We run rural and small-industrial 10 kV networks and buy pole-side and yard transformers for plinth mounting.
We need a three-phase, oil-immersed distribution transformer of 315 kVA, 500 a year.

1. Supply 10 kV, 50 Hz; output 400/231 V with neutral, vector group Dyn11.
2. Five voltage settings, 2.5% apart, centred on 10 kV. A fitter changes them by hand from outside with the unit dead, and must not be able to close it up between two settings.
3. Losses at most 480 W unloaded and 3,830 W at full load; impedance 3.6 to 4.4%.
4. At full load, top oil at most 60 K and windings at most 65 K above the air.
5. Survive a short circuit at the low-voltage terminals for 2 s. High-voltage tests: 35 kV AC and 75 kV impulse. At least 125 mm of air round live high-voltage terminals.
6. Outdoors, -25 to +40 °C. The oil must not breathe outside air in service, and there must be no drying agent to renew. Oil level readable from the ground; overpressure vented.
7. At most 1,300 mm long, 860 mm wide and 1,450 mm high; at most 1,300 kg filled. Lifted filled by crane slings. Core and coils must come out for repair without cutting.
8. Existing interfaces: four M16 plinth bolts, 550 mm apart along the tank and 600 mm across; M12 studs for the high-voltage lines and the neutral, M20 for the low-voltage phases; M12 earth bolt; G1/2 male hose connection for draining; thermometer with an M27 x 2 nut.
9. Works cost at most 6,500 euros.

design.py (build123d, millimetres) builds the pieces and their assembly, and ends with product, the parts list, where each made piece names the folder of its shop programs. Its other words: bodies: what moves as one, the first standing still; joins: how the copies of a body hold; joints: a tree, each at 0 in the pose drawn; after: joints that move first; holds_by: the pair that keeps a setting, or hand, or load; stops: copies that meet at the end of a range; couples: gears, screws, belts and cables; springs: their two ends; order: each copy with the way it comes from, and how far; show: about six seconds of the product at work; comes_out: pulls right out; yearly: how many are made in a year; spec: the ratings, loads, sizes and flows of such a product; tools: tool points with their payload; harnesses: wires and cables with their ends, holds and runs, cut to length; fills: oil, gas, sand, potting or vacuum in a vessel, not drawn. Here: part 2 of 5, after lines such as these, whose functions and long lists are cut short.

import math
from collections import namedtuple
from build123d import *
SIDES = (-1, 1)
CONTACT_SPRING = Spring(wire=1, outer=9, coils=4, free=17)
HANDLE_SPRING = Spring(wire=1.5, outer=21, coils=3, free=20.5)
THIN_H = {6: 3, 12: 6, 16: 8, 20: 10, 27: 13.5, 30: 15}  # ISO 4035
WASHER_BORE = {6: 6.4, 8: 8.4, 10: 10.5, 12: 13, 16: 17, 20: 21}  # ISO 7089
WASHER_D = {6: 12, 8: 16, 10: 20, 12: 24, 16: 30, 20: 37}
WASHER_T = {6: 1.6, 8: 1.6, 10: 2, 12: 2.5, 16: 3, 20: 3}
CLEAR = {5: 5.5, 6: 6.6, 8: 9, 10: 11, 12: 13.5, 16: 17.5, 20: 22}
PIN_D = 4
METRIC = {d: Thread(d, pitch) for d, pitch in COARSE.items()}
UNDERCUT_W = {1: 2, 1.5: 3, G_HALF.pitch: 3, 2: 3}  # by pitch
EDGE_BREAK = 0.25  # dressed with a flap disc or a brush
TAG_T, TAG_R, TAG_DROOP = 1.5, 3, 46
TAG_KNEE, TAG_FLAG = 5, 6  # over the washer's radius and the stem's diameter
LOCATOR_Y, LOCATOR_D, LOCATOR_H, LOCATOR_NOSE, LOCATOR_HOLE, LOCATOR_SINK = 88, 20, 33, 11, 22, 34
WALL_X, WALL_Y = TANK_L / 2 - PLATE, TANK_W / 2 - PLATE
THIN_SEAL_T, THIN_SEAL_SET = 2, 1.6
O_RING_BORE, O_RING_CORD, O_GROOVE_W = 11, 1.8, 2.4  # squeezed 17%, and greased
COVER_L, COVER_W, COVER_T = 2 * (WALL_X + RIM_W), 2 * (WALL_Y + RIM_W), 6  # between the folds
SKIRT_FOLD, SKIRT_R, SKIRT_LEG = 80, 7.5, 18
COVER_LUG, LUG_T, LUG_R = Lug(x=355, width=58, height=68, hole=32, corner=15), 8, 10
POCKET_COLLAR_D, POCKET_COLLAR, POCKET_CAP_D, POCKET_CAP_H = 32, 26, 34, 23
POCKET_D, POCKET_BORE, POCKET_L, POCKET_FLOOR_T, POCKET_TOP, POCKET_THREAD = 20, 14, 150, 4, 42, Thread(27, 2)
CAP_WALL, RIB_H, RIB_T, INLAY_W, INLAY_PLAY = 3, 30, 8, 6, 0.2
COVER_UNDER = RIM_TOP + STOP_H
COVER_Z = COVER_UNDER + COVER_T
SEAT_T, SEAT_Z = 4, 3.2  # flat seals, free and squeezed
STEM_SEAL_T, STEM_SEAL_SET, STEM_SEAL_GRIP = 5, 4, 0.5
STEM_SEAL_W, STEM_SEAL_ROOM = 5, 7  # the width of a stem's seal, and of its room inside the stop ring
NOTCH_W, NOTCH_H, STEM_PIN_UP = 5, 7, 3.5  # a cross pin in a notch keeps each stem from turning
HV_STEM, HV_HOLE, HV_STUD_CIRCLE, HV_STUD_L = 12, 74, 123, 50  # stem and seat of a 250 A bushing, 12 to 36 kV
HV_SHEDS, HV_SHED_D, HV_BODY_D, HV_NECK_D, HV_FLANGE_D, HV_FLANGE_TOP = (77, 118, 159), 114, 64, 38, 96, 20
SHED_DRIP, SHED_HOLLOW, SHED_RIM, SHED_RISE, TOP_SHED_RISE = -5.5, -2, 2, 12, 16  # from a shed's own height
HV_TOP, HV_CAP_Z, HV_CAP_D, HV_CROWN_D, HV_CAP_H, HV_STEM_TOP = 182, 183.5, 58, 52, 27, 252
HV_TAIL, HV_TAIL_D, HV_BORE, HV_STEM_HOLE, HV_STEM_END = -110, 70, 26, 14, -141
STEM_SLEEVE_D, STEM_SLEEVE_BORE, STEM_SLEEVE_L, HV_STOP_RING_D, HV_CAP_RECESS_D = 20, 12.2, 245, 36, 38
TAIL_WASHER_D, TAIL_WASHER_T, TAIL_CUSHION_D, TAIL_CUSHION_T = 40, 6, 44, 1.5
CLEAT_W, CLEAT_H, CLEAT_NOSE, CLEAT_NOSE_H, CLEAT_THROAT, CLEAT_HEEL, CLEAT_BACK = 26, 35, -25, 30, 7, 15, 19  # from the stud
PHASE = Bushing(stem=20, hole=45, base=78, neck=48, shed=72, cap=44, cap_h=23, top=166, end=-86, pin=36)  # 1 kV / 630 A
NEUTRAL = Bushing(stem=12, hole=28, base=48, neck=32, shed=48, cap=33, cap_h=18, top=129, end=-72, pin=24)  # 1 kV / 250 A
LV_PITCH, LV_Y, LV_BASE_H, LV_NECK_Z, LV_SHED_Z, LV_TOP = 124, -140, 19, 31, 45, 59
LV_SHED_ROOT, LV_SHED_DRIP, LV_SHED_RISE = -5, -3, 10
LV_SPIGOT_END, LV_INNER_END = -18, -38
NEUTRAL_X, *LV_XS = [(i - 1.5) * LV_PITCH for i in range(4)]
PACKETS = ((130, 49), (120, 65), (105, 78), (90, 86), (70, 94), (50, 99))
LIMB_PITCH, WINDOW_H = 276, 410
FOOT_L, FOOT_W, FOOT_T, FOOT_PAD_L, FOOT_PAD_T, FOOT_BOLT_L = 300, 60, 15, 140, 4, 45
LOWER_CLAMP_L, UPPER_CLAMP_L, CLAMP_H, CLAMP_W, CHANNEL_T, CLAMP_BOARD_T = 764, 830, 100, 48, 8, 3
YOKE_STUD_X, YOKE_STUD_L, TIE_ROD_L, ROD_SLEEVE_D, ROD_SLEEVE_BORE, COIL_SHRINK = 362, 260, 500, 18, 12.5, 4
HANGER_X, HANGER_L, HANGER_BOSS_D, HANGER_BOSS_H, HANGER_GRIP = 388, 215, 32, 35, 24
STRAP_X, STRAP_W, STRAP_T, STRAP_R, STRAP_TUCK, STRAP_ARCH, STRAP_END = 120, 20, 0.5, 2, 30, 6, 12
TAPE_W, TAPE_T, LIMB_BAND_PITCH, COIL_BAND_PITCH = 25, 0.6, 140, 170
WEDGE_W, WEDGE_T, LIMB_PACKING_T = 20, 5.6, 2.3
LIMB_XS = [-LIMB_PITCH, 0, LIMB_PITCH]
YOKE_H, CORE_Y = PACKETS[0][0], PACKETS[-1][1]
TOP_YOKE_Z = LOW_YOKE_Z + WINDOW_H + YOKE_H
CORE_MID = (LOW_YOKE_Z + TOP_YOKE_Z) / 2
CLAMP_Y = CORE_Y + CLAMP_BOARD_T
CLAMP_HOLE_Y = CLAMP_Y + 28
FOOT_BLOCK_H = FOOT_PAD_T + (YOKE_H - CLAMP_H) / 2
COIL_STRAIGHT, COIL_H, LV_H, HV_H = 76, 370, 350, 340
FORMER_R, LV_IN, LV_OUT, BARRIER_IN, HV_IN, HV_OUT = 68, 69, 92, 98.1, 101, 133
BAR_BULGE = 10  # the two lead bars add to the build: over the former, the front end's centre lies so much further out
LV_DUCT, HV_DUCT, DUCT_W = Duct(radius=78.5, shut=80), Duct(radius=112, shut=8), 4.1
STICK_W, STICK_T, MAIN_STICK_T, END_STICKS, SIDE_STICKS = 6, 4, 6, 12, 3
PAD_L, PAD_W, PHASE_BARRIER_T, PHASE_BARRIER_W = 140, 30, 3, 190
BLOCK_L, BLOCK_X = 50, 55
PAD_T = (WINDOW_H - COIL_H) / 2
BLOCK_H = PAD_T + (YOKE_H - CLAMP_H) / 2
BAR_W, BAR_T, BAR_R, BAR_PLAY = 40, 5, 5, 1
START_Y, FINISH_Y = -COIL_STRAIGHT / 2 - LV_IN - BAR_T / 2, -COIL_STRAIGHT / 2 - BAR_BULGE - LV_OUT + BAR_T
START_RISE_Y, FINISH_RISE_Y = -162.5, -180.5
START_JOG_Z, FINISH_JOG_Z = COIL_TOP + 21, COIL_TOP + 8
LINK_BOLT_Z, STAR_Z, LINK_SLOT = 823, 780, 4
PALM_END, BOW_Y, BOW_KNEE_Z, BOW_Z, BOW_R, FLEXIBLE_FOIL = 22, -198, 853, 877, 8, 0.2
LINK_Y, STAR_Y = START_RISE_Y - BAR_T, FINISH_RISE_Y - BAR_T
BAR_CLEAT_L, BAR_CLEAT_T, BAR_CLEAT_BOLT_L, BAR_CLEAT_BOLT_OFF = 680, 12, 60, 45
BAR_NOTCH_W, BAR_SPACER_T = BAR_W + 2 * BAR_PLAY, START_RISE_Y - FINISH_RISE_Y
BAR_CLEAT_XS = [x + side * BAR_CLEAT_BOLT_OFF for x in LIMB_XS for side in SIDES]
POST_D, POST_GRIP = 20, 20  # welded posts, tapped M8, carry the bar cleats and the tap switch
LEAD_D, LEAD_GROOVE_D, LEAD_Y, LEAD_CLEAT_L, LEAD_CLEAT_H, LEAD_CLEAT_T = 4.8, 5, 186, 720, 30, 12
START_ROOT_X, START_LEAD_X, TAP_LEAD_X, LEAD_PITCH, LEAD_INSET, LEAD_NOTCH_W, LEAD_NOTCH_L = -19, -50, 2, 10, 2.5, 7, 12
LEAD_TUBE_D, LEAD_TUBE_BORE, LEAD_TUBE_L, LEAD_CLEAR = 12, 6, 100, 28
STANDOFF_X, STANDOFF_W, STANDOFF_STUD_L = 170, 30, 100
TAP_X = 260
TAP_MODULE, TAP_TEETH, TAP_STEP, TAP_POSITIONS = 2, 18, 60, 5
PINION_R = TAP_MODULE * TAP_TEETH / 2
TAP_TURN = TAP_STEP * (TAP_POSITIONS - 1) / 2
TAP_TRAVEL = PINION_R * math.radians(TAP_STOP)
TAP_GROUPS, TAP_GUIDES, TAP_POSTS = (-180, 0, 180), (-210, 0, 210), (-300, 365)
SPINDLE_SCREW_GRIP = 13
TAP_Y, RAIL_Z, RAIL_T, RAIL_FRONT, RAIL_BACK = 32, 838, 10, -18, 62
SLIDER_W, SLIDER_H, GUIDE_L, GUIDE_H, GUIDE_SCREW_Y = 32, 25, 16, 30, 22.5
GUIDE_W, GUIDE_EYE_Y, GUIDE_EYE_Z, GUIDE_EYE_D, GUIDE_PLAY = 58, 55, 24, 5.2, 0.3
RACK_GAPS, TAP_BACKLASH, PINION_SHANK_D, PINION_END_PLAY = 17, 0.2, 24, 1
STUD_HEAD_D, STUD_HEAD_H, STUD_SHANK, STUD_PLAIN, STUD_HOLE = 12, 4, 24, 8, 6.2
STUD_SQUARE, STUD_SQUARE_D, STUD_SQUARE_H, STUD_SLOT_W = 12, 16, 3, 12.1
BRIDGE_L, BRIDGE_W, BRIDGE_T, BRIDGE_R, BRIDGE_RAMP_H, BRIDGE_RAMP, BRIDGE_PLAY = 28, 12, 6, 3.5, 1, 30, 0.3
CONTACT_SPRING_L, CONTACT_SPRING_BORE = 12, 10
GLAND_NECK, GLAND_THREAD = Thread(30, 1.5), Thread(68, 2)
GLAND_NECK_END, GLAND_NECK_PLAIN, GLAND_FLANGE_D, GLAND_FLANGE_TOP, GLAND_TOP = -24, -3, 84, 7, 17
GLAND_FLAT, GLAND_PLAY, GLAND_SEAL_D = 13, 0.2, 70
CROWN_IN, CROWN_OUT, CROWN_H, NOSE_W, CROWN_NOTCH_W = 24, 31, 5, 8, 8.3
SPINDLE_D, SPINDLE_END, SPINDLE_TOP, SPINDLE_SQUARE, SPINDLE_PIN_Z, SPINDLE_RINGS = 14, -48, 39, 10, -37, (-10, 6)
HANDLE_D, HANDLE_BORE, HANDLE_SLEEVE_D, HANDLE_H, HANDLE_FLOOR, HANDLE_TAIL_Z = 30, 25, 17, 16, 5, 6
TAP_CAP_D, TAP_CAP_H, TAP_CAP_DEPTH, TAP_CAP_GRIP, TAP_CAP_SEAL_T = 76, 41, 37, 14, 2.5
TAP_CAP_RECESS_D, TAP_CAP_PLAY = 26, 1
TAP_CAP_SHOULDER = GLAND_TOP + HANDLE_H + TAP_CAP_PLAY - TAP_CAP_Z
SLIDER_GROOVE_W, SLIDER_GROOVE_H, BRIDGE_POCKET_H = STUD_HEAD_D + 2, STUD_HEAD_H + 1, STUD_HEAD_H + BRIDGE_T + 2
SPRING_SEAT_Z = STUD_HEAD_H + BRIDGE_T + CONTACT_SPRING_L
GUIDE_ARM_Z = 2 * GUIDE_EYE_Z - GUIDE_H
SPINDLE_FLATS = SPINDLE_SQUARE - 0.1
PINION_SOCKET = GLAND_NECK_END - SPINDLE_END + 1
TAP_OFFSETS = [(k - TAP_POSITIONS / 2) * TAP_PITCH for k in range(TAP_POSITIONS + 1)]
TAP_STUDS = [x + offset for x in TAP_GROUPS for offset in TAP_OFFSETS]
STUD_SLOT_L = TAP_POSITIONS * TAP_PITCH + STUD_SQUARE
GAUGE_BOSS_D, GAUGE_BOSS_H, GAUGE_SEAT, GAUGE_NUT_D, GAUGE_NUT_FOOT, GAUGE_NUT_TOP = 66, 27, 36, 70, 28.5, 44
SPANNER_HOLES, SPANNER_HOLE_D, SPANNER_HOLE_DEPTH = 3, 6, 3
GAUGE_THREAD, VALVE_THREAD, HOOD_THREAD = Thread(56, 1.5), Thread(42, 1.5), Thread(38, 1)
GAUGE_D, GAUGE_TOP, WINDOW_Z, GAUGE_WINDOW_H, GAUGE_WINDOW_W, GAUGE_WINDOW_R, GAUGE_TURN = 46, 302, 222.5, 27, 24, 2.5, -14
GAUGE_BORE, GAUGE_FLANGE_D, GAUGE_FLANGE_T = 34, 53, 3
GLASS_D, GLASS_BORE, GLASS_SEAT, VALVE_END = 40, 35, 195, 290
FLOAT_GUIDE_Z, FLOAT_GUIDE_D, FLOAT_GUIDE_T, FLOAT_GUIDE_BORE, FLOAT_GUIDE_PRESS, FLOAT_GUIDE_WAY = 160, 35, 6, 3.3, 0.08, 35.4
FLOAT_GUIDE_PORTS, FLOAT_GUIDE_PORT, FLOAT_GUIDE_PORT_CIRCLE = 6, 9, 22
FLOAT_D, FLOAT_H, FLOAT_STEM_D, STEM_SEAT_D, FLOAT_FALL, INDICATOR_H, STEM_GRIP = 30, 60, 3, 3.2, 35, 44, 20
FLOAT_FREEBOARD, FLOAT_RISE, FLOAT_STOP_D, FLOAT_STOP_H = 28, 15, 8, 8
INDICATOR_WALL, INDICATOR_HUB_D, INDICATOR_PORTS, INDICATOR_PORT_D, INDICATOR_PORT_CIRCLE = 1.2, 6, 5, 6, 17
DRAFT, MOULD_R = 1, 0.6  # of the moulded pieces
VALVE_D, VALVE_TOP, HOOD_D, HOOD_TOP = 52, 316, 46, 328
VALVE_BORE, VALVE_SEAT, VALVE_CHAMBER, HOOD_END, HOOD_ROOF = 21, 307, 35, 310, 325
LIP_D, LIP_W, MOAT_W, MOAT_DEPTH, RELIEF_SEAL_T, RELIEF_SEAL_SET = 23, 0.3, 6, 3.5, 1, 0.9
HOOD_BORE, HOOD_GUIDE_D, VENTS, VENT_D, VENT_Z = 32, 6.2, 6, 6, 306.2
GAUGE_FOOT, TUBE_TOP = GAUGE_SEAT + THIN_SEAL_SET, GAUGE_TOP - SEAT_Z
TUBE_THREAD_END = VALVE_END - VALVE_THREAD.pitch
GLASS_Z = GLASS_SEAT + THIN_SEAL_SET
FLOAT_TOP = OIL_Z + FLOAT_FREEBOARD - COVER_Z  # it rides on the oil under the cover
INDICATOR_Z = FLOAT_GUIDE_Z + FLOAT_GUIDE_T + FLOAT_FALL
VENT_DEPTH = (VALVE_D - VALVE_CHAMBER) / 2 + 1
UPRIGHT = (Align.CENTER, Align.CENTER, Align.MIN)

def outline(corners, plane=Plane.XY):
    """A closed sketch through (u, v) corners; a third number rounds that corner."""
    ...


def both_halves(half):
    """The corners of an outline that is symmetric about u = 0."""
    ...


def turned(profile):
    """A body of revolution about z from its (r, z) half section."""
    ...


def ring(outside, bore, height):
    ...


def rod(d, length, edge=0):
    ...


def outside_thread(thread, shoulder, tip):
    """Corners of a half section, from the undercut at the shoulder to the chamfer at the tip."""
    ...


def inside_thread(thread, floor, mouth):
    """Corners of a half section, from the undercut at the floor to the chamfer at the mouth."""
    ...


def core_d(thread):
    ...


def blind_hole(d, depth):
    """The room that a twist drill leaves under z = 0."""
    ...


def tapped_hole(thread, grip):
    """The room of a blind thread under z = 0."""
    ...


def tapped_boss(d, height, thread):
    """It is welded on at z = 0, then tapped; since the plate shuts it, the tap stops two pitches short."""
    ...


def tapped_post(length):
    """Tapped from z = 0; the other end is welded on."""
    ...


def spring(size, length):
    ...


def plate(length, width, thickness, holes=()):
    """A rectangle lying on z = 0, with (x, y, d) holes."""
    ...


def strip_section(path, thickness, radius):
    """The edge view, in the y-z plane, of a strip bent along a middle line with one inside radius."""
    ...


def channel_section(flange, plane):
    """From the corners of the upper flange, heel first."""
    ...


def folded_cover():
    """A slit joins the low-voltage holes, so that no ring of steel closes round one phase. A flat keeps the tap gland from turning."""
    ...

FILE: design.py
def make_cover():
    """The lower edges of the skirts, by which it is guided onto the tank, are dressed inside and outside."""
    with BuildPart() as part:
        add(folded_cover())
        inner, outer = part.edges().filter_by(lambda edge: edge.length > COVER_W / 2).group_by(Axis.Z)[:2]
        chamfer(inner + outer, EDGE_BREAK)
    return part.part


def make_inlay(neighbour):
    """Non-magnetic steel that shuts the slit between a phase's hole and the next; it is welded in and ground flush."""
    return plate(LV_PITCH - (PHASE.hole + neighbour.hole) / 2, INLAY_W, COVER_T)


def make_cover_corner():
    """Welded into the notch between two skirts, it carries their outline round the corner."""
    with BuildPart() as part:
        with BuildSketch(Plane.XZ):
            with BuildLine():
                bend = JernArc((0, 0), (1, 0), SKIRT_R + COVER_T, -SKIRT_FOLD)
                edge = PolarLine(bend @ 1, SKIRT_LEG, -SKIRT_FOLD) @ 1
                Polyline(edge, (0, edge.Y), (0, 0))
            make_face()
        revolve(axis=Axis.Z, revolution_arc=90)
    return part.part


def make_lug(size):
    r = size.width / 2
    with BuildPart() as part:
        extrude(outline(both_halves([(r, 0), (r, size.height - size.corner, LUG_R), (r - size.corner, size.height, LUG_R)])), LUG_T / 2, both=True)
        with Locations((0, size.height - r)):
            Hole(size.hole / 2)
    return part.part


def make_hanger_boss():
    return tapped_boss(HANGER_BOSS_D, HANGER_BOSS_H, METRIC[16])


def make_cover_rib():
    """Stands between two hanger bosses, and brings the active part's weight to the lug."""
    return plate(RIB_T, 2 * CLAMP_HOLE_Y - HANGER_BOSS_D, RIB_H)


def make_tap_post():
    return tapped_post(COVER_UNDER - RAIL_Z)


def make_thermometer_pocket():
    """The mouth of a blind well, M27 x 2."""
    collar, bore = POCKET_COLLAR_D / 2, POCKET_BORE / 2
    return turned([(bore, 0), (collar, 0), (collar, POCKET_COLLAR), *outside_thread(POCKET_THREAD, POCKET_COLLAR, POCKET_TOP), (bore, POCKET_TOP)])


def make_pocket_tube():
    """Carries the well down into the top oil."""
    return ring(POCKET_D, POCKET_BORE, POCKET_L)


def make_pocket_floor():
    return rod(POCKET_D, POCKET_FLOOR_T)


def make_pocket_cap():
    r, depth = POCKET_CAP_D / 2, POCKET_CAP_H - CAP_WALL
    return turned([(r - 0.5, 0), (r, 0.5), (r, POCKET_CAP_H, 2), (0, POCKET_CAP_H), (0, depth), *inside_thread(POCKET_THREAD, depth, 0)])


# ======== Bushings

def notched(profile, end):
    """Porcelain with a notch across its lower end, for the stem's pin."""
    with BuildPart() as part:
        add(turned(profile))
        with Locations((0, 0, end)):
            Box(HV_FLANGE_D, NOTCH_W, NOTCH_H, align=UPRIGHT, mode=Mode.SUBTRACT)
    return part.part


def make_hv_insulator():
    """The sheds are hollow underneath, so that rain drips off their rims."""
    tail, flange, body, shed, neck, bore, eye = (d / 2 for d in (HV_TAIL_D, HV_FLANGE_D, HV_BODY_D, HV_SHED_D, HV_NECK_D, HV_BORE, HV_STEM_HOLE))
    profile = [(bore, HV_TAIL, 1), (tail, HV_TAIL, 10), (tail, SEAT_Z), (flange, SEAT_Z, 2), (flange, HV_FLANGE_TOP, 5), (body, HV_FLANGE_TOP, 3)]
    for z in HV_SHEDS:
        crown = (neck, z + TOP_SHED_RISE, 6) if z == HV_SHEDS[-1] else (body, z + SHED_RISE, 8)
        profile += [(body, z + SHED_HOLLOW, 7), (shed, z + SHED_DRIP, 3), (shed, z + SHED_RIM, 4.5), crown]
    return notched(profile + [(neck, HV_TOP, 1), (eye, HV_TOP, 0.5), (eye, HV_SHEDS[-1]), (bore, HV_SHEDS[-1] - bore + eye)], HV_TAIL)


def make_hv_cap():
    recess, eye, depth = HV_CAP_RECESS_D / 2, HV_STEM_HOLE / 2, HV_TOP + STEM_SEAL_SET - HV_CAP_Z
    return turned([(recess, 0, 1), (HV_CAP_D / 2, 0, 7), (HV_CROWN_D / 2, HV_CAP_H, 14), (eye, HV_CAP_H), (eye, depth, 0.5), (recess, depth, 0.5)])


def make_hv_seat_seal():
    return ring(HV_FLANGE_D - 2, HV_TAIL_D, SEAT_T)


def make_stem_seal(d):
    bore = d - STEM_SEAL_GRIP
    return ring(bore + 2 * STEM_SEAL_W, bore, STEM_SEAL_T)


def stop_ring(outside, d):
    """Hard fibre round a stem's seal. The cap lands on it when the seal is squeezed 20% and fills four fifths of its room."""
    return ring(outside, d + 2 * STEM_SEAL_ROOM, STEM_SEAL_SET)


def make_hv_stop_ring():
    """It bears the nut's force, and keeps the cap's porcelain off the insulator's."""
    return stop_ring(HV_STOP_RING_D, HV_STEM)


def make_hv_tail_cushion():
    """Pressboard between the tail washer and the porcelain."""
    return ring(TAIL_CUSHION_D, WASHER_BORE[12], TAIL_CUSHION_T)


def make_hv_tail_washer():
    """Thick enough to span the insulator's bore."""
    r, bore = TAIL_WASHER_D / 2, WASHER_BORE[12] / 2
    return turned([(bore, 0), (r, 0), (r, TAIL_WASHER_T, 3), (bore, TAIL_WASHER_T)])


def stem(d, end, top, pin_z):
    """Threaded from both ends, plain where the seal sits."""
    with BuildPart() as part:
        with Locations((0, 0, end)):
            add(rod(d, top - end, 1))
        with Locations(Plane.YZ), Locations((0, pin_z)):
            Hole(PIN_D / 2)
    return part.part


def make_hv_stem():
    return stem(HV_STEM, HV_STEM_END, HV_STEM_TOP, HV_TAIL + STEM_PIN_UP)


def make_hv_stem_sleeve():
    """Paper round the stem, where it passes the earthed cover."""
    return ring(STEM_SLEEVE_D, STEM_SLEEVE_BORE, STEM_SLEEVE_L)


def make_bushing_cleat():
    """The heel stands on the cover, the nose presses the porcelain's flange."""
    with BuildPart() as part:
        extrude(outline([(CLEAT_THROAT, 0), (CLEAT_HEEL, 0), (CLEAT_BACK, CLEAT_H, 8), (CLEAT_NOSE / 2, CLEAT_H, 10), (CLEAT_NOSE, CLEAT_NOSE_H, 4),
                         (CLEAT_NOSE, HV_FLANGE_TOP, 1), (CLEAT_THROAT, HV_FLANGE_TOP, 1)], Plane.XZ), CLEAT_W / 2, both=True)
        Hole(CLEAR[10] / 2)
    return part.part


def make_lv_insulator(size):
    bore, spigot, base, neck, shed, cap = (d / 2 for d in (size.stem + 2, size.hole - 2, size.base, size.neck, size.shed, size.cap))
    return turned([(bore, LV_SPIGOT_END), (spigot, LV_SPIGOT_END, 1), (spigot, SEAT_Z), (base, SEAT_Z, 2), (base, LV_BASE_H, 7), (neck, LV_NECK_Z, 4),
                   (neck, LV_SHED_Z + LV_SHED_ROOT, 4), (shed, LV_SHED_Z + LV_SHED_DRIP, 2.5), (shed, LV_SHED_Z + SHED_RIM, 3),
                   (cap, LV_SHED_Z + LV_SHED_RISE, 3), (cap, LV_TOP, 1), (bore, LV_TOP)])


def make_lv_inner_insulator(size):
    bore, r, top = size.stem / 2 + 1, size.shed / 2, -COVER_T - SEAT_Z
    return notched([(bore, LV_INNER_END), (r, LV_INNER_END, 9), (r, top, 1), (size.hole / 2, top),
                    (size.hole / 2, LV_SPIGOT_END - 3, 1), (bore, LV_SPIGOT_END - 3)], LV_INNER_END)


def make_lv_cap(size):
    bore, r = size.stem / 2 + 1, size.cap / 2
    return turned([(bore, 0), (r, 0, 1), (r, size.cap_h, 4), (bore, size.cap_h)])


def make_lv_seat_seal(size):
    return ring(size.base - 4, size.hole - 2, SEAT_T)


def make_lv_stop_ring(size):
    """Once the cap lands on it, the nut squeezes only the seat seal and the packing."""
    return stop_ring(size.cap, size.stem)


def make_lv_packing(size):
    """Cushions the inner porcelain against the cover; it is as stiff as the seat seal, whose force it bears."""
    return ring(size.shed, size.hole - 2, SEAT_T)


def make_lv_stem(size):
    return stem(size.stem, size.end, size.top, LV_INNER_END + STEM_PIN_UP)


def make_phase_tag(size):
    """A washer with a flag that hangs over the cap's edge; being live, it has round corners."""
    knee, flag, droop = WASHER_D[size.stem] / 2 + TAG_KNEE, size.stem + TAG_FLAG, math.radians(TAG_DROOP)
    tip = (-knee - flag * math.cos(droop), TAG_T / 2 - flag * math.sin(droop))
    with BuildPart() as part:
        extrude(strip_section([tip, (-knee, TAG_T / 2), (0, TAG_T / 2)], TAG_T, TAG_T), flag / 2, both=True)
        fillet(part.faces().sort_by_distance((0, *tip))[0].edges().group_by(SortBy.LENGTH)[0], TAG_R)
        Cylinder(WASHER_D[size.stem] / 2, TAG_T, align=UPRIGHT)
        Hole(WASHER_BORE[size.stem] / 2)
    return part.part


# ======== Core and clamps; the sheets meet in 45 degree mitres, drawn without their step laps

def stacked(sheet):
    """Packets along y; sheet(h) gives the corners of a lamination of half width h."""
    with BuildPart() as part:
        for width, half_stack in PACKETS:
            extrude(outline(sheet(width / 2), Plane.XZ), half_stack, both=True)
    return part.part


def make_lower_yoke():
    p = LIMB_PITCH
    return stacked(lambda h: [(-p - h, -h), (p + h, -h), (p - h, h), (h, h), (0, 0), (-h, h), (h - p, h)])


def make_top_yoke():
    """The earth strap is tucked between two packets."""
    width, y = PACKETS[1]
    with BuildPart() as part:
        add(make_lower_yoke())
        mirror(about=Plane.XY, mode=Mode.REPLACE)
        with Locations((STRAP_X, STRAP_T / 2 - y, width / 2)):
            Box(STRAP_W, STRAP_T, 2 * STRAP_TUCK, mode=Mode.SUBTRACT)
    return part.part


def make_outer_limb():
    z = TOP_YOKE_Z - CORE_MID
    return stacked(lambda h: [(h, -z - h), (h, z + h), (-h, z - h), (-h, h - z)])


def make_centre_limb():
    z = TOP_YOKE_Z - CORE_MID
    return stacked(lambda h: [(0, -z), (h, h - z), (h, z - h), (0, z), (-h, z - h), (-h, h - z)])


def make_limb_band():
    """Resin-glass tape, drawn tight over the corners of the packets."""
    with BuildPart() as part:
        with BuildSketch():
            quarter = [(width / 2, stack) for width, stack in PACKETS]
            half = quarter + [(-x, y) for x, y in reversed(quarter)]
            hull = Polygon(*half, *[(-x, -y) for x, y in half], align=None)
            offset(amount=TAPE_T)
            add(hull, mode=Mode.SUBTRACT)
        extrude(amount=TAPE_W / 2, both=True)
    return part.part


def make_limb_wedge():
    """Driven in between limb and coil former."""
    return plate(WEDGE_W, WEDGE_T, COIL_H)


def make_limb_packing():
    """Backs a flat side of the coil, which a short circuit presses toward the limb."""
    return plate(LIMB_PACKING_T, COIL_STRAIGHT, COIL_H)


def yoke_clamp(length, top_holes, bottom_holes):
    """Channel 100 x 48, its back against the yoke; (x, d) holes stand in pairs about the middle."""
    top = CLAMP_H / 2
    flange = [(0, top), (CLAMP_W, top), (CLAMP_W, top - CHANNEL_T), (CHANNEL_T, top - CHANNEL_T)]
    with BuildPart() as part:
        extrude(channel_section(flange, Plane.YZ), length / 2, both=True)
        for z, holes in ((top, top_holes), (-top, bottom_holes)):
            for x, d in holes:
                with Locations([(side * x, CLAMP_HOLE_Y - CLAMP_Y, z) for side in SIDES]):
                    Cylinder(d / 2, 2 * CHANNEL_T, mode=Mode.SUBTRACT)
        with Locations(Plane.XZ), Locations((-YOKE_STUD_X, 0), (YOKE_STUD_X, 0)):
            Hole(CLEAR[12] / 2)
    return part.part


def make_lower_clamp():
    return yoke_clamp(LOWER_CLAMP_L, [(LIMB_PITCH / 2, CLEAR[12])], [(LIMB_PITCH, CLEAR[12])])


def make_upper_clamp():
    return yoke_clamp(UPPER_CLAMP_L, [(HANGER_X, CLEAR[16]), (STRAP_X, CLEAR[8])], [(LIMB_PITCH / 2, CLEAR[12])])


def make_clamp_liner():
    return plate(2 * LIMB_PITCH + YOKE_H, CLAMP_H, CLAMP_BOARD_T)


def make_core_foot():
    """The holes for the locating pins are countersunk from below, as a lead-in and to clear their welds."""
    with BuildPart() as part:
        add(plate(FOOT_W, FOOT_L, FOOT_T, [(0, side * CLAMP_HOLE_Y, 12) for side in SIDES]))
        with Locations(Rot(180, 0, 0)), Locations([(0, side * LOCATOR_Y) for side in SIDES]):
            CounterSinkHole(LOCATOR_HOLE / 2, LOCATOR_SINK / 2, counter_sink_angle=90)
    return part.part


def make_foot_pad():
    return plate(FOOT_W, FOOT_PAD_L, FOOT_PAD_T)


def make_foot_block():
    return plate(FOOT_W, CLAMP_W, FOOT_BLOCK_H, [(0, CLAMP_HOLE_Y - CLAMP_Y - CLAMP_W / 2, CLEAR[12])])


def make_coil_block():
    return plate(BLOCK_L, CLAMP_W, BLOCK_H)


def make_yoke_pad():
    """Lies over the middle sticks of two coils, and leaves the ducts beside them open."""
    return plate(PAD_L, PAD_W, PAD_T)


def make_phase_barrier():
    return plate(COIL_H, PHASE_BARRIER_W, PHASE_BARRIER_T)


def make_tie_rod_sleeve():
    """Short of the upper clamp, so that the rods still press the coils when these have shrunk in drying."""
    return ring(ROD_SLEEVE_D, ROD_SLEEVE_BORE, COIL_H + 2 * BLOCK_H - COIL_SHRINK)


def make_earth_strap():
    """From the top yoke to the front clamp; heights from the yoke's middle."""
    width, stack = PACKETS[1]
    y, arch, flange = STRAP_T / 2 - stack, width / 2 + STRAP_ARCH, (CLAMP_H + STRAP_T) / 2
    path = [(y, width / 2 - STRAP_TUCK), (y, arch), (-CLAMP_Y, arch), (-CLAMP_Y, flange), (-CLAMP_HOLE_Y - STRAP_END, flange)]
    with BuildPart() as part:
        extrude(strip_section(path, STRAP_T, STRAP_R), STRAP_W / 2, both=True)
        with Locations((0, -CLAMP_HOLE_Y, flange)):
            Hole(CLEAR[8] / 2)
    return part.part


# ======== Coils

# The high-voltage leads leave the top of the rear end: the start from the innermost layer, taps and finish from the outer ones
LEAD_OFFSETS = [START_LEAD_X, *[TAP_LEAD_X + k * LEAD_PITCH for k in range(len(TAP_OFFSETS) + 1)]]
LEAD_RADII = [HV_IN + LEAD_INSET, *[HV_OUT - LEAD_INSET] * (len(TAP_OFFSETS) + 1)]
LEAD_ROOTS = [(x, COIL_STRAIGHT / 2 + math.sqrt(r ** 2 - x ** 2)) for x, r in zip([START_ROOT_X, *LEAD_OFFSETS[1:]], LEAD_RADII)]


def oblong(radius):
    bulge = BAR_BULGE * (radius > LV_IN)
    with BuildSketch() as plan:
        with Locations((0, -bulge / 2)):
            SlotCenterToCenter(COIL_STRAIGHT + bulge, 2 * radius, rotation=90)
    return plan.sketch


def duct_plan(duct):
    with BuildSketch() as plan:
        add(oblong(duct.radius + DUCT_W))
        add(oblong(duct.radius), mode=Mode.SUBTRACT)
        Rectangle(duct.shut, WALL_Y, align=(Align.CENTER, Align.MAX), mode=Mode.SUBTRACT)
    return plan.sketch


def bar_pockets():
    with BuildSketch() as plan:
        with Locations((0, START_Y + BAR_T / 2)):
            Rectangle(BAR_W, 2 * BAR_T)
        with Locations((0, FINISH_Y)):
            Rectangle(BAR_W, BAR_T)
    return plan.sketch


def end_ring_notches():
    """Room round both lead bars: the start bar's notch opens toward the former, the finish bar's outward."""
    with BuildSketch() as plan:
        with Locations((0, START_Y - BAR_T / 2 - BAR_PLAY)):
            Rectangle(BAR_NOTCH_W, BAR_W, align=(Align.CENTER, Align.MIN))
        with Locations((0, FINISH_Y + BAR_T / 2 + BAR_PLAY)):
            Rectangle(BAR_NOTCH_W, BAR_W, align=(Align.CENTER, Align.MAX))
    return plan.sketch


def lead_notches():
    with BuildSketch() as plan:
        with Locations(LEAD_ROOTS):
            Rectangle(LEAD_NOTCH_W, LEAD_NOTCH_L)
    return plan.sketch


def coil_ring(inner, outer, height, *openings):
    with BuildPart() as part:
        with BuildSketch():
            add(oblong(outer))
            for opening in (oblong(inner), *openings):
                add(opening, mode=Mode.SUBTRACT)
        extrude(amount=height)
    return part.part


def make_coil_former():
    return coil_ring(FORMER_R, LV_IN, COIL_H)


def make_lv_winding():
    """29 turns of copper foil 350 x 0.55 and paper 0.1 take 18.9 of the 20.5 between the lead bars. Pressboard strips pad the bars' edges."""
    return coil_ring(LV_IN, LV_OUT, LV_H, duct_plan(LV_DUCT), bar_pockets())


def make_lv_end_ring():
    return coil_ring(LV_IN, LV_OUT, (COIL_H - LV_H) / 2, duct_plan(LV_DUCT), end_ring_notches())


def make_main_barrier():
    return coil_ring(BARRIER_IN, HV_IN, COIL_H)


def make_hv_winding():
    """1319 turns of enamelled strip 3.35 x 1.6 in 14 layers; the taps, in the outer ones, leave 1193, 1225, 1256, 1288 or all in circuit."""
    return coil_ring(HV_IN, HV_OUT, HV_H, duct_plan(HV_DUCT))


def make_hv_end_ring():
    return coil_ring(HV_IN, HV_OUT, (COIL_H - HV_H) / 2, duct_plan(HV_DUCT))


def make_hv_lead_ring():
    """The upper end ring, notched where the sleeved leads come up out of their layers."""
    return coil_ring(HV_IN, HV_OUT, (COIL_H - HV_H) / 2, duct_plan(HV_DUCT), lead_notches())


def make_coil_band():
    """Resin-glass tape over the outer layer."""
    return coil_ring(HV_OUT, HV_OUT + TAPE_T, TAPE_W)


def make_duct_stick(thickness=STICK_T):
    return plate(STICK_W, thickness, COIL_H)


# ======== Low-voltage bars, drawn at their y and z in the tank

def coil_bar_path(y, jog_z, rise_y, lap_z):
    """Welded across the whole foil, and cranked out round the upper clamp."""
    return [(y, CORE_MID - LV_H / 2), (y, jog_z), (rise_y, jog_z), (rise_y, lap_z + BAR_W / 2)]


START_PATH = coil_bar_path(START_Y, START_JOG_Z, START_RISE_Y, LINK_BOLT_Z)
FINISH_PATH = coil_bar_path(FINISH_Y, FINISH_JOG_Z, FINISH_RISE_Y, STAR_Z)


def coil_bar(path):
    with BuildPart() as part:
        extrude(strip_section(path, BAR_T, BAR_R), BAR_W / 2, both=True)
    return part.part


def make_start_bar():
    """A 40 x 40 lap with one M12 bolt takes the link."""
    with BuildPart() as part:
        add(coil_bar(START_PATH))
        with Locations(Plane.XZ), Locations((0, LINK_BOLT_Z)):
            Hole(CLEAR[12] / 2)
    return part.part


def make_finish_bar():
    return coil_bar(FINISH_PATH)


def palm_top(size):
    """Where a flexible's palm meets the nut on a stem, from the cover's top."""
    return LV_INNER_END - WASHER_T[size.stem] - THIN_H[size.stem]


def make_phase_link(phase):
    """Runs aside from a start bar to under its bushing; both holes are slotted along it."""
    span = abs(LV_XS[phase] - LIMB_XS[phase])
    with BuildPart() as part:
        with BuildSketch():
            Rectangle(span + BAR_W, BAR_W)
            with GridLocations(span, 0, 2, 1):
                SlotCenterToCenter(LINK_SLOT, CLEAR[12], mode=Mode.SUBTRACT)
        extrude(amount=BAR_T)
    return part.part


def flexible(size, y, bolt_z, bow=()):
    """25 copper foils, press-welded solid at both holes and loose between them, so that no force passes from the bars to the porcelain."""
    palm, rise = COVER_Z + palm_top(size) - BAR_T / 2, [(y, bolt_z - BAR_W / 2), *bow]
    with BuildPart() as part:
        extrude(strip_section([*rise, (rise[-1][0], palm), (LV_Y + PALM_END, palm)], BAR_T, BOW_R), BAR_W / 2, both=True)
        with Locations(Plane.XZ), Locations((0, bolt_z, -y)):
            Hole(CLEAR[12] / 2)
        with Locations((0, LV_Y, palm)):
            Hole(WASHER_BORE[size.stem] / 2)
    return part.part


def make_phase_flexible():
    return flexible(PHASE, START_RISE_Y, LINK_BOLT_Z, [(START_RISE_Y, BOW_KNEE_Z), (BOW_Y, BOW_Z)])


def make_neutral_flexible():
    return flexible(NEUTRAL, STAR_Y - BAR_T, STAR_Z)


def make_star_bar():
    return plate(2 * LIMB_PITCH + BAR_W, BAR_W, BAR_T, [(NEUTRAL_X, 0, CLEAR[12])])


def notched_beam(thickness, faces):
    """Notched half a bar deep on the faces at these y."""
    with BuildPart() as part:
        Box(BAR_CLEAT_L, thickness, LEAD_CLEAT_H, align=(Align.CENTER, Align.MIN, Align.CENTER))
        with Locations([(x, y) for x in LIMB_XS for y in faces]):
            Box(BAR_NOTCH_W, BAR_T, LEAD_CLEAT_H, mode=Mode.SUBTRACT)
        with Locations(Plane.XZ), Locations([(x, 0) for x in BAR_CLEAT_XS]):
            Hole(CLEAR[8] / 2)
    return part.part


def make_bar_cleat():
    """One lies behind the start bars and one before the finish bars, which a short circuit drives apart."""
    return notched_beam(BAR_CLEAT_T, [0])


def make_bar_spacer():
    return notched_beam(BAR_SPACER_T, [0, BAR_SPACER_T])


def make_bar_post():
    """Stands in the front clamp's channel."""
    return tapped_post(-START_RISE_Y - BAR_CLEAT_T - CLAMP_Y - CHANNEL_T)


# ======== High-voltage lead cleat: start, six taps and finish of each coil

def make_lead_cleat():
    """One of two like halves, grooved on the face y = 0. Over 40 of wood lie between a start lead's tube and the first tap."""
    with BuildPart() as part:
        Box(LEAD_CLEAT_L, LEAD_CLEAT_T, LEAD_CLEAT_H, align=(Align.CENTER, Align.MIN, Align.CENTER))
        with Locations([(x + offset, (LEAD_D - LEAD_GROOVE_D) / 2) for x in LIMB_XS for offset in LEAD_OFFSETS[1:]]):
            Hole(LEAD_GROOVE_D / 2)
        with Locations([(x + START_LEAD_X, 0) for x in LIMB_XS]):
            Hole(LEAD_TUBE_D / 2)
        with Locations(Plane.XZ), Locations((-STANDOFF_X, 0), (STANDOFF_X, 0)):
            Hole(CLEAR[8] / 2)
    return part.part

def make_lead_tube():
    """Paper round a start lead, through the cleat and along the whole height of the earthed clamp."""
    return ring(LEAD_TUBE_D, LEAD_TUBE_BORE, LEAD_TUBE_L)


def make_cleat_standoff():
    """Stands in the rear clamp's channel."""
    return plate(STANDOFF_W, LEAD_CLEAT_H, LEAD_Y - LEAD_CLEAT_T - CLAMP_Y - CHANNEL_T, [(0, 0, CLEAR[8])])


# ======== Tap switch

def make_tap_rail():
    """Its top face is z = 0; it carries the studs, their squares in a slot for each phase, and the pinion's pilot."""
    left, right = TAP_POSTS[0] - POST_D, TAP_POSTS[1] + POST_D
    with BuildPart() as part:
        with Locations((left, RAIL_FRONT, -RAIL_T)):
            Box(right - left, RAIL_BACK - RAIL_FRONT, RAIL_T, align=Align.MIN)
        with BuildSketch():
            with Locations([(x, TAP_Y) for x in TAP_GROUPS]):
                SlotCenterToCenter(STUD_SLOT_L, STUD_SLOT_W)
        extrude(amount=-STUD_SQUARE_H, mode=Mode.SUBTRACT)
        with Locations([(x, TAP_Y) for x in TAP_STUDS]):
            Hole(STUD_HOLE / 2)
        with Locations([(x, TAP_Y) for x in TAP_POSTS]):
            Hole(CLEAR[8] / 2)
        with Locations([(x, TAP_Y + side * GUIDE_SCREW_Y) for x in TAP_GUIDES for side in SIDES]):
            Hole(2.5)
        with Locations((TAP_X, 0)):
            Hole(SPINDLE_D / 2)
    return part.part


def make_tap_stud():
    """The square under the contact head lies in the rail's slot, and holds the stud while its nuts are tightened."""
    r = STUD_HEAD_D / 2
    with BuildPart() as part:
        add(turned([(0, -STUD_SHANK), (2.3, -STUD_SHANK), (3, 0.7 - STUD_SHANK), (3, 0), (r, 0), (r, STUD_HEAD_H, 1.5), (0, STUD_HEAD_H)]))
        with BuildSketch():
            Rectangle(STUD_SQUARE, STUD_SQUARE)
            Circle(STUD_SQUARE_D / 2, mode=Mode.INTERSECT)
        extrude(amount=-STUD_SQUARE_H)
    return part.part


def make_tap_bridge():
    """Lies on two studs; the bevelled ends ride onto the next."""
    half = BRIDGE_L / 2
    sole = half - BRIDGE_RAMP_H / math.tan(math.radians(BRIDGE_RAMP))
    with BuildPart() as part:
        with BuildSketch():
            RectangleRounded(BRIDGE_L, BRIDGE_W, BRIDGE_R)
        extrude(amount=BRIDGE_T)
        extrude(outline([(-sole, 0), (sole, 0), (half, BRIDGE_RAMP_H), (half, BRIDGE_T), (-half, BRIDGE_T), (-half, BRIDGE_RAMP_H)], Plane.XZ),
                BRIDGE_W / 2, both=True, mode=Mode.INTERSECT)
    return part.part


def make_contact_spring():
    """24 N on each bridge."""
    return spring(CONTACT_SPRING, CONTACT_SPRING_L)


def make_tap_slider():
    """Straddles the stud heads, holds the three bridges in pockets, and has the rack on its front edge."""
    left, right = TAP_POSTS[0] + POST_D / 2 + TAP_TRAVEL, TAP_POSTS[1] - POST_D / 2 - TAP_TRAVEL
    pitch, line, slope = math.pi * TAP_MODULE, PINION_R - TAP_Y, math.tan(math.radians(20))
    mouth, root = pitch / 4 + TAP_MODULE * slope, pitch / 4 - 1.25 * TAP_MODULE * slope
    with BuildPart() as part:
        with Locations(((left + right) / 2, 0)):
            Box(right - left, SLIDER_W, SLIDER_H, align=UPRIGHT)
            Box(right - left, SLIDER_GROOVE_W, SLIDER_GROOVE_H, align=UPRIGHT, mode=Mode.SUBTRACT)
        with BuildSketch():
            with Locations([(x, 0) for x in TAP_GROUPS]):
                RectangleRounded(BRIDGE_L + BRIDGE_PLAY, BRIDGE_W + BRIDGE_PLAY, BRIDGE_R)
        extrude(amount=BRIDGE_POCKET_H, mode=Mode.SUBTRACT)
        with Locations([(x, 0) for x in TAP_GROUPS]):
            Cylinder(CONTACT_SPRING_BORE / 2, SPRING_SEAT_Z, align=UPRIGHT, mode=Mode.SUBTRACT)
        with BuildSketch():
            with Locations((TAP_X, line)), GridLocations(pitch, 0, RACK_GAPS, 1):
                Polygon((-mouth, -TAP_MODULE), (mouth, -TAP_MODULE), (root, 1.25 * TAP_MODULE), (-root, 1.25 * TAP_MODULE), align=None)
        extrude(amount=SLIDER_H, mode=Mode.SUBTRACT)
    return part.part


def make_tap_guide():
    """Bridges the slider; the arm behind it holds the long delta lead."""
    leg, slot, roof, arm = GUIDE_W / 2, SLIDER_W / 2 + GUIDE_PLAY, SLIDER_H + GUIDE_PLAY, GUIDE_EYE_Y + 8
    with BuildPart() as part:
        extrude(outline([(-leg, 0), (-slot, 0), (-slot, roof), (slot, roof), (slot, 0), (leg, 0), (leg, GUIDE_ARM_Z),
                         (arm, GUIDE_ARM_Z), (arm, GUIDE_H), (-leg, GUIDE_H)], Plane.YZ), GUIDE_L / 2, both=True)
        with Locations((0, -GUIDE_SCREW_Y), (0, GUIDE_SCREW_Y)):
            Hole(CLEAR[5] / 2)
        with Locations(Plane.YZ), Locations((GUIDE_EYE_Y, GUIDE_EYE_Z)):
            Hole(GUIDE_EYE_D / 2)
    return part.part


def make_tap_pinion():
    """Involute teeth of 20 degrees with 0.2 backlash; the long shank insulates the rack from the spindle."""
    tip, root, base = PINION_R + TAP_MODULE, PINION_R - 1.25 * TAP_MODULE, PINION_R * math.cos(math.radians(20))
    pilot, shank, bore = SPINDLE_D / 2 - 0.05, PINION_SHANK_D / 2, SPINDLE_D / 2
    top = COVER_Z + GLAND_NECK_END - RAIL_Z - PINION_END_PLAY

    def involute(r):
        angle = math.acos(base / max(r, base))
        return math.tan(angle) - angle

    def flank(r, side):
        angle = (math.pi * TAP_MODULE / 2 - TAP_BACKLASH) / (2 * PINION_R) + involute(PINION_R) - involute(r)
        return side * r * math.sin(angle), r * math.cos(angle)

    radii = [base + (tip - base) * k / 4 for k in range(5)]
    with BuildSketch() as tooth:
        with BuildLine():
            for side in SIDES:
                Spline([flank(r, side) for r in radii])
            ThreePointArc(flank(tip, -1), (0, tip), flank(tip, 1))
            Polyline(flank(base, -1), flank(root - 1, -1), flank(root - 1, 1), flank(base, 1))
        make_face()
    with BuildPart() as part:
        add(turned([(0, -RAIL_T), (pilot - 1, -RAIL_T), (pilot, 1 - RAIL_T), (pilot, 0), (root, 0), (root, SLIDER_H), (shank, SLIDER_H),
                    (shank, top), (bore, top), (bore, top - PINION_SOCKET), (0, top - PINION_SOCKET)]))
        with BuildSketch():
            with PolarLocations(0, TAP_TEETH):
                add(tooth.sketch)
        extrude(amount=SLIDER_H)
        with Locations(Plane.YZ), Locations((0, COVER_Z + SPINDLE_PIN_Z - RAIL_Z)):
            Hole(PIN_D / 2)
    return part.part


def make_tap_gland():
    """Neck M30 x 1.5 with a flat for the cover, M68 x 2 for the cap, and a crown with a notch for each tap."""
    bore, neck, flange = SPINDLE_D / 2, GLAND_NECK.d / 2, GLAND_FLANGE_D / 2
    with BuildPart() as part:
        add(turned([(bore, GLAND_NECK_END), (neck - 1, GLAND_NECK_END), (neck, GLAND_NECK_END + 1), (neck, SEAT_Z), (flange, SEAT_Z),
                    (flange, GLAND_FLANGE_TOP), *outside_thread(GLAND_THREAD, GLAND_FLANGE_TOP, GLAND_TOP),
                    (bore + 0.7, GLAND_TOP), (bore, GLAND_TOP - 2)]))
        with Locations((GLAND_FLAT, 0)):
            Box(neck, 2 * neck, -GLAND_NECK_END, align=(Align.MIN, Align.CENTER, Align.MAX), mode=Mode.SUBTRACT)
        with BuildSketch(Plane.XY.offset(GLAND_TOP)):
            Circle(CROWN_OUT)
            Circle(CROWN_IN, mode=Mode.SUBTRACT)
            with PolarLocations(CROWN_IN, TAP_POSITIONS, -90 - TAP_TURN, TAP_STEP * TAP_POSITIONS):
                Rectangle(CROWN_IN, CROWN_NOTCH_W, mode=Mode.SUBTRACT)
        extrude(amount=CROWN_H)
    return part.part


def make_tap_gland_seal():
    return ring(GLAND_SEAL_D, GLAND_NECK.d, SEAT_T)


def keyed_square(flats):
    """A square with one corner cut off, so that the handle fits one way only."""
    half = flats / 2
    cut = half * math.tan(math.radians(22.5))
    return outline([(half, -half), (half, half), (-half, half), (-half, -cut), (-cut, -half)])


def make_tap_spindle():
    r = SPINDLE_D / 2 - 0.03
    with BuildPart() as part:
        with Locations((0, 0, SPINDLE_END)):
            Cylinder(r, GLAND_TOP - SPINDLE_END, align=UPRIGHT)
        chamfer(part.edges().sort_by(Axis.Z)[0], 1)
        with BuildSketch(Plane.XY.offset(GLAND_TOP)):
            add(keyed_square(SPINDLE_FLATS))
            Circle(r - 0.5, mode=Mode.INTERSECT)
        extrude(amount=SPINDLE_TOP - GLAND_TOP)
        with Locations([(0, 0, z - O_GROOVE_W / 2) for z in SPINDLE_RINGS]):
            add(ring(SPINDLE_D, O_RING_BORE, O_GROOVE_W), mode=Mode.SUBTRACT)
        with Locations((0, 0, SPINDLE_TOP)):
            add(tapped_hole(METRIC[6], SPINDLE_SCREW_GRIP), mode=Mode.SUBTRACT)
        with Locations(Plane.YZ), Locations((0, SPINDLE_PIN_Z)):
            Hole(PIN_D / 2)
    return part.part


def handle_plan(*wings):
    """The hub, with a wing toward each of these sides along y."""
    with BuildSketch() as plan:
        Circle(HANDLE_D / 2)
        with Locations([(0, side * CROWN_OUT / 2) for side in wings]):
            RectangleRounded(NOSE_W, CROWN_OUT, 1)
        fillet(plan.vertices().filter_by(lambda corner: 1 < abs(corner.Y) < HANDLE_D / 2), 9)
    return plan.sketch


def make_tap_handle():
    """A wing that slides on the spindle's square with its whole height: its nose lies in a notch until it is lifted against the spring."""
    with BuildPart() as part:
        extrude(handle_plan(-1), HANDLE_TAIL_Z)
        extrude(Plane.XY.offset(HANDLE_TAIL_Z) * handle_plan(*SIDES), HANDLE_H - HANDLE_TAIL_Z)
        with Locations((0, 0, HANDLE_FLOOR)):
            add(ring(HANDLE_BORE, HANDLE_SLEEVE_D, HANDLE_H), mode=Mode.SUBTRACT)
        extrude(keyed_square(SPINDLE_SQUARE), HANDLE_H, both=True, mode=Mode.SUBTRACT)
    return part.part


def make_handle_spring():
    """7 N seated, 20 N lifted."""
    return spring(HANDLE_SPRING, SPINDLE_TOP - GLAND_TOP - HANDLE_FLOOR)


def make_tap_cap_seal():
    """Closed-cell foam against rain, soft enough for a hand to squeeze."""
    return ring(GLAND_FLANGE_D - 2, core_d(GLAND_THREAD), TAP_CAP_SEAL_T)


def make_tap_cap():
    """Its shoulder holds the handle in its notch; on a handle left between two, the cap stops two turns short of its seal."""
    core, r, flange, recess, h = core_d(GLAND_THREAD) / 2, TAP_CAP_D / 2, GLAND_FLANGE_D / 2, TAP_CAP_RECESS_D / 2, TAP_CAP_H
    return turned([(flange, 0), (flange, 4, 1), (r, 4, 2), (r, h - 2, 4), (r / 2, h), (0, h), (0, TAP_CAP_DEPTH), (recess, TAP_CAP_DEPTH),
                   (recess, TAP_CAP_SHOULDER), (core, TAP_CAP_SHOULDER), (core, TAP_CAP_GRIP), *inside_thread(GLAND_THREAD, TAP_CAP_GRIP, 0)])


# ======== Oil gauge and relief valve, drawn at their heights over the cover

def make_gauge_boss():
    """Also the filler: M56 x 1.5."""
    bore, r = GAUGE_BORE / 2, GAUGE_BOSS_D / 2
    return turned([(bore, 0), (r, 0), (r, GAUGE_BOSS_H, 1), *outside_thread(GAUGE_THREAD, GAUGE_BOSS_H, GAUGE_SEAT), (bore, GAUGE_SEAT)])


def make_gauge_nut():
    """A union nut with holes for a pin spanner."""
    r, bore, lip = GAUGE_NUT_D / 2, GAUGE_D / 2 + 0.5, GAUGE_FOOT + GAUGE_FLANGE_T
    with BuildPart() as part:
        add(turned([(r, GAUGE_NUT_FOOT, 1), (r, GAUGE_NUT_TOP, 2), (bore, GAUGE_NUT_TOP), (bore, lip), *inside_thread(GAUGE_THREAD, lip, GAUGE_NUT_FOOT)]))
        with Locations((0, 0, GAUGE_SEAT)), PolarLocations(r, SPANNER_HOLES), Locations(Plane.YZ):
            add(blind_hole(SPANNER_HOLE_D, SPANNER_HOLE_DEPTH), mode=Mode.SUBTRACT)
    return part.part


def make_gauge_seal():
    return ring(GAUGE_FLANGE_D, GAUGE_BORE + 2, THIN_SEAL_T)


def make_gauge_tube():
    bore, r, flange, lip = GAUGE_BORE / 2, GAUGE_D / 2, GAUGE_FLANGE_D / 2, GAUGE_FOOT + GAUGE_FLANGE_T
    guide, glass, undercut = FLOAT_GUIDE_D / 2, core_d(VALVE_THREAD) / 2, TUBE_THREAD_END - UNDERCUT_W[VALVE_THREAD.pitch]
    way, seat = FLOAT_GUIDE_WAY / 2, FLOAT_GUIDE_Z + FLOAT_GUIDE_T
    lower_seat = [(bore, GAUGE_FOOT + FLOAT_GUIDE_T), (guide, GAUGE_FOOT + FLOAT_GUIDE_T), (guide, GAUGE_FOOT + 0.5), (way, GAUGE_FOOT)]
    with BuildPart() as part:
        add(turned([*lower_seat, (flange, GAUGE_FOOT), (flange, lip), (r, lip), (r, TUBE_TOP),
                    *inside_thread(VALVE_THREAD, undercut, TUBE_TOP)[::-1], (glass, undercut), (glass, GLASS_SEAT), (way, GLASS_SEAT),
                    (way, seat + 1), (guide, seat), (guide, FLOAT_GUIDE_Z), (bore, FLOAT_GUIDE_Z)]))
        for plane in (Plane.XZ, Plane.YZ):
            with BuildSketch(plane):
                with Locations((0, WINDOW_Z)):
                    RectangleRounded(GAUGE_WINDOW_W, GAUGE_WINDOW_H, GAUGE_WINDOW_R)
            extrude(amount=GAUGE_D, both=True, mode=Mode.SUBTRACT)
    return part.part


def make_sight_glass():
    return ring(GLASS_D, GLASS_BORE, VALVE_END - THIN_SEAL_SET - GLASS_Z)


def make_glass_seal():
    return ring(GLASS_D, GLASS_BORE - 1, THIN_SEAL_T)


def make_float_guide():
    """One is pressed into the tube from each end; gas passes through the six holes to the relief valve."""
    r, bore = (FLOAT_GUIDE_D + FLOAT_GUIDE_PRESS) / 2, FLOAT_GUIDE_BORE / 2
    with BuildPart() as part:
        add(turned([(bore, 0), (r - 0.5, 0), (r, 1), (r, FLOAT_GUIDE_T), (bore, FLOAT_GUIDE_T)]))
        with PolarLocations(FLOAT_GUIDE_PORT_CIRCLE / 2, FLOAT_GUIDE_PORTS):
            Hole(FLOAT_GUIDE_PORT / 2)
    return part.part


def float_body():
    with BuildPart() as part:
        Cylinder(FLOAT_D / 2, FLOAT_H, align=UPRIGHT)
        fillet(part.edges().filter_by(GeomType.CIRCLE), 10)
    return part.part


def make_float():
    with BuildPart() as part:
        add(float_body())
        with Locations((0, 0, FLOAT_H)):
            add(blind_hole(STEM_SEAT_D, STEM_GRIP), mode=Mode.SUBTRACT)
    return part.part


def make_float_stem():
    return rod(FLOAT_STEM_D, INDICATOR_Z + STEM_GRIP / 2 - FLOAT_TOP + STEM_GRIP)


def make_float_stop():
    """A collar on the stem. It meets the lower guide before the float can rise into the way to the relief valve."""
    return ring(FLOAT_STOP_D, STEM_SEAT_D, FLOAT_STOP_H)


def indicator_body():
    with BuildPart() as part:
        Cone(FLOAT_D / 2 - INDICATOR_H * math.tan(math.radians(DRAFT)), FLOAT_D / 2, INDICATOR_H, align=UPRIGHT)
    return part.part


def make_level_indicator():
    """A thin cup, open at the top, that shows in the windows."""
    with BuildPart() as part:
        add(indicator_body())
        with BuildSketch(Plane.XY.offset(INDICATOR_H)):
            Circle(FLOAT_D / 2 - INDICATOR_WALL)
        extrude(amount=INDICATOR_WALL - INDICATOR_H, taper=DRAFT, mode=Mode.SUBTRACT)
        with BuildSketch():
            Circle(INDICATOR_HUB_D / 2)
        extrude(amount=STEM_GRIP / 2, taper=DRAFT)
        fillet(part.edges().filter_by(GeomType.CIRCLE).group_by(Axis.Z)[1], MOULD_R)
        Hole(STEM_SEAT_D / 2)
        with PolarLocations(INDICATOR_PORT_CIRCLE / 2, INDICATOR_PORTS):
            Hole(INDICATOR_PORT_D / 2)
    return part.part


def make_tube_seal():
    """Between the gauge's tube and the valve."""
    return ring(GAUGE_D + 3, core_d(VALVE_THREAD), SEAT_T)


def turned_relief_body():
    bore, r, chamber, undercut = VALVE_BORE / 2, VALVE_D / 2, VALVE_CHAMBER / 2, HOOD_END - UNDERCUT_W[HOOD_THREAD.pitch]
    lip = LIP_D / 2 - LIP_W
    return turned([(bore, VALVE_END), *outside_thread(VALVE_THREAD, GAUGE_TOP, VALVE_END)[::-1], (r, GAUGE_TOP, 1), (r, VALVE_TOP, 1),
                   *inside_thread(HOOD_THREAD, undercut, VALVE_TOP)[::-1], (chamber, undercut), (chamber, VALVE_SEAT),
                   (lip, VALVE_SEAT), (bore, VALVE_SEAT - lip + bore)])


def make_relief_body():
    """Screws into the tube and clamps the glass. The seat's narrow lip stands in a moat, which the outlets drain."""
    with BuildPart() as part:
        add(turned_relief_body())
        with Locations((0, 0, VALVE_SEAT - MOAT_DEPTH)):
            add(ring(LIP_D + 2 * MOAT_W, LIP_D, MOAT_DEPTH), mode=Mode.SUBTRACT)
        with Locations((0, 0, VENT_Z)), PolarLocations(VALVE_D / 2, VENTS), Locations(Plane.YZ):
            Hole(VENT_D / 2, VENT_DEPTH)
    return part.part


def make_relief_hood():
    """Guides the post, seats the spring, and keeps the rain off."""
    r, inside, guide = HOOD_D / 2, HOOD_BORE / 2, HOOD_GUIDE_D / 2
    return turned([(inside, HOOD_END), *outside_thread(HOOD_THREAD, VALVE_TOP, HOOD_END)[::-1], (r, VALVE_TOP), (r, HOOD_TOP, 2),
                   (guide, HOOD_TOP), (guide, HOOD_ROOF), (inside, HOOD_ROOF)])
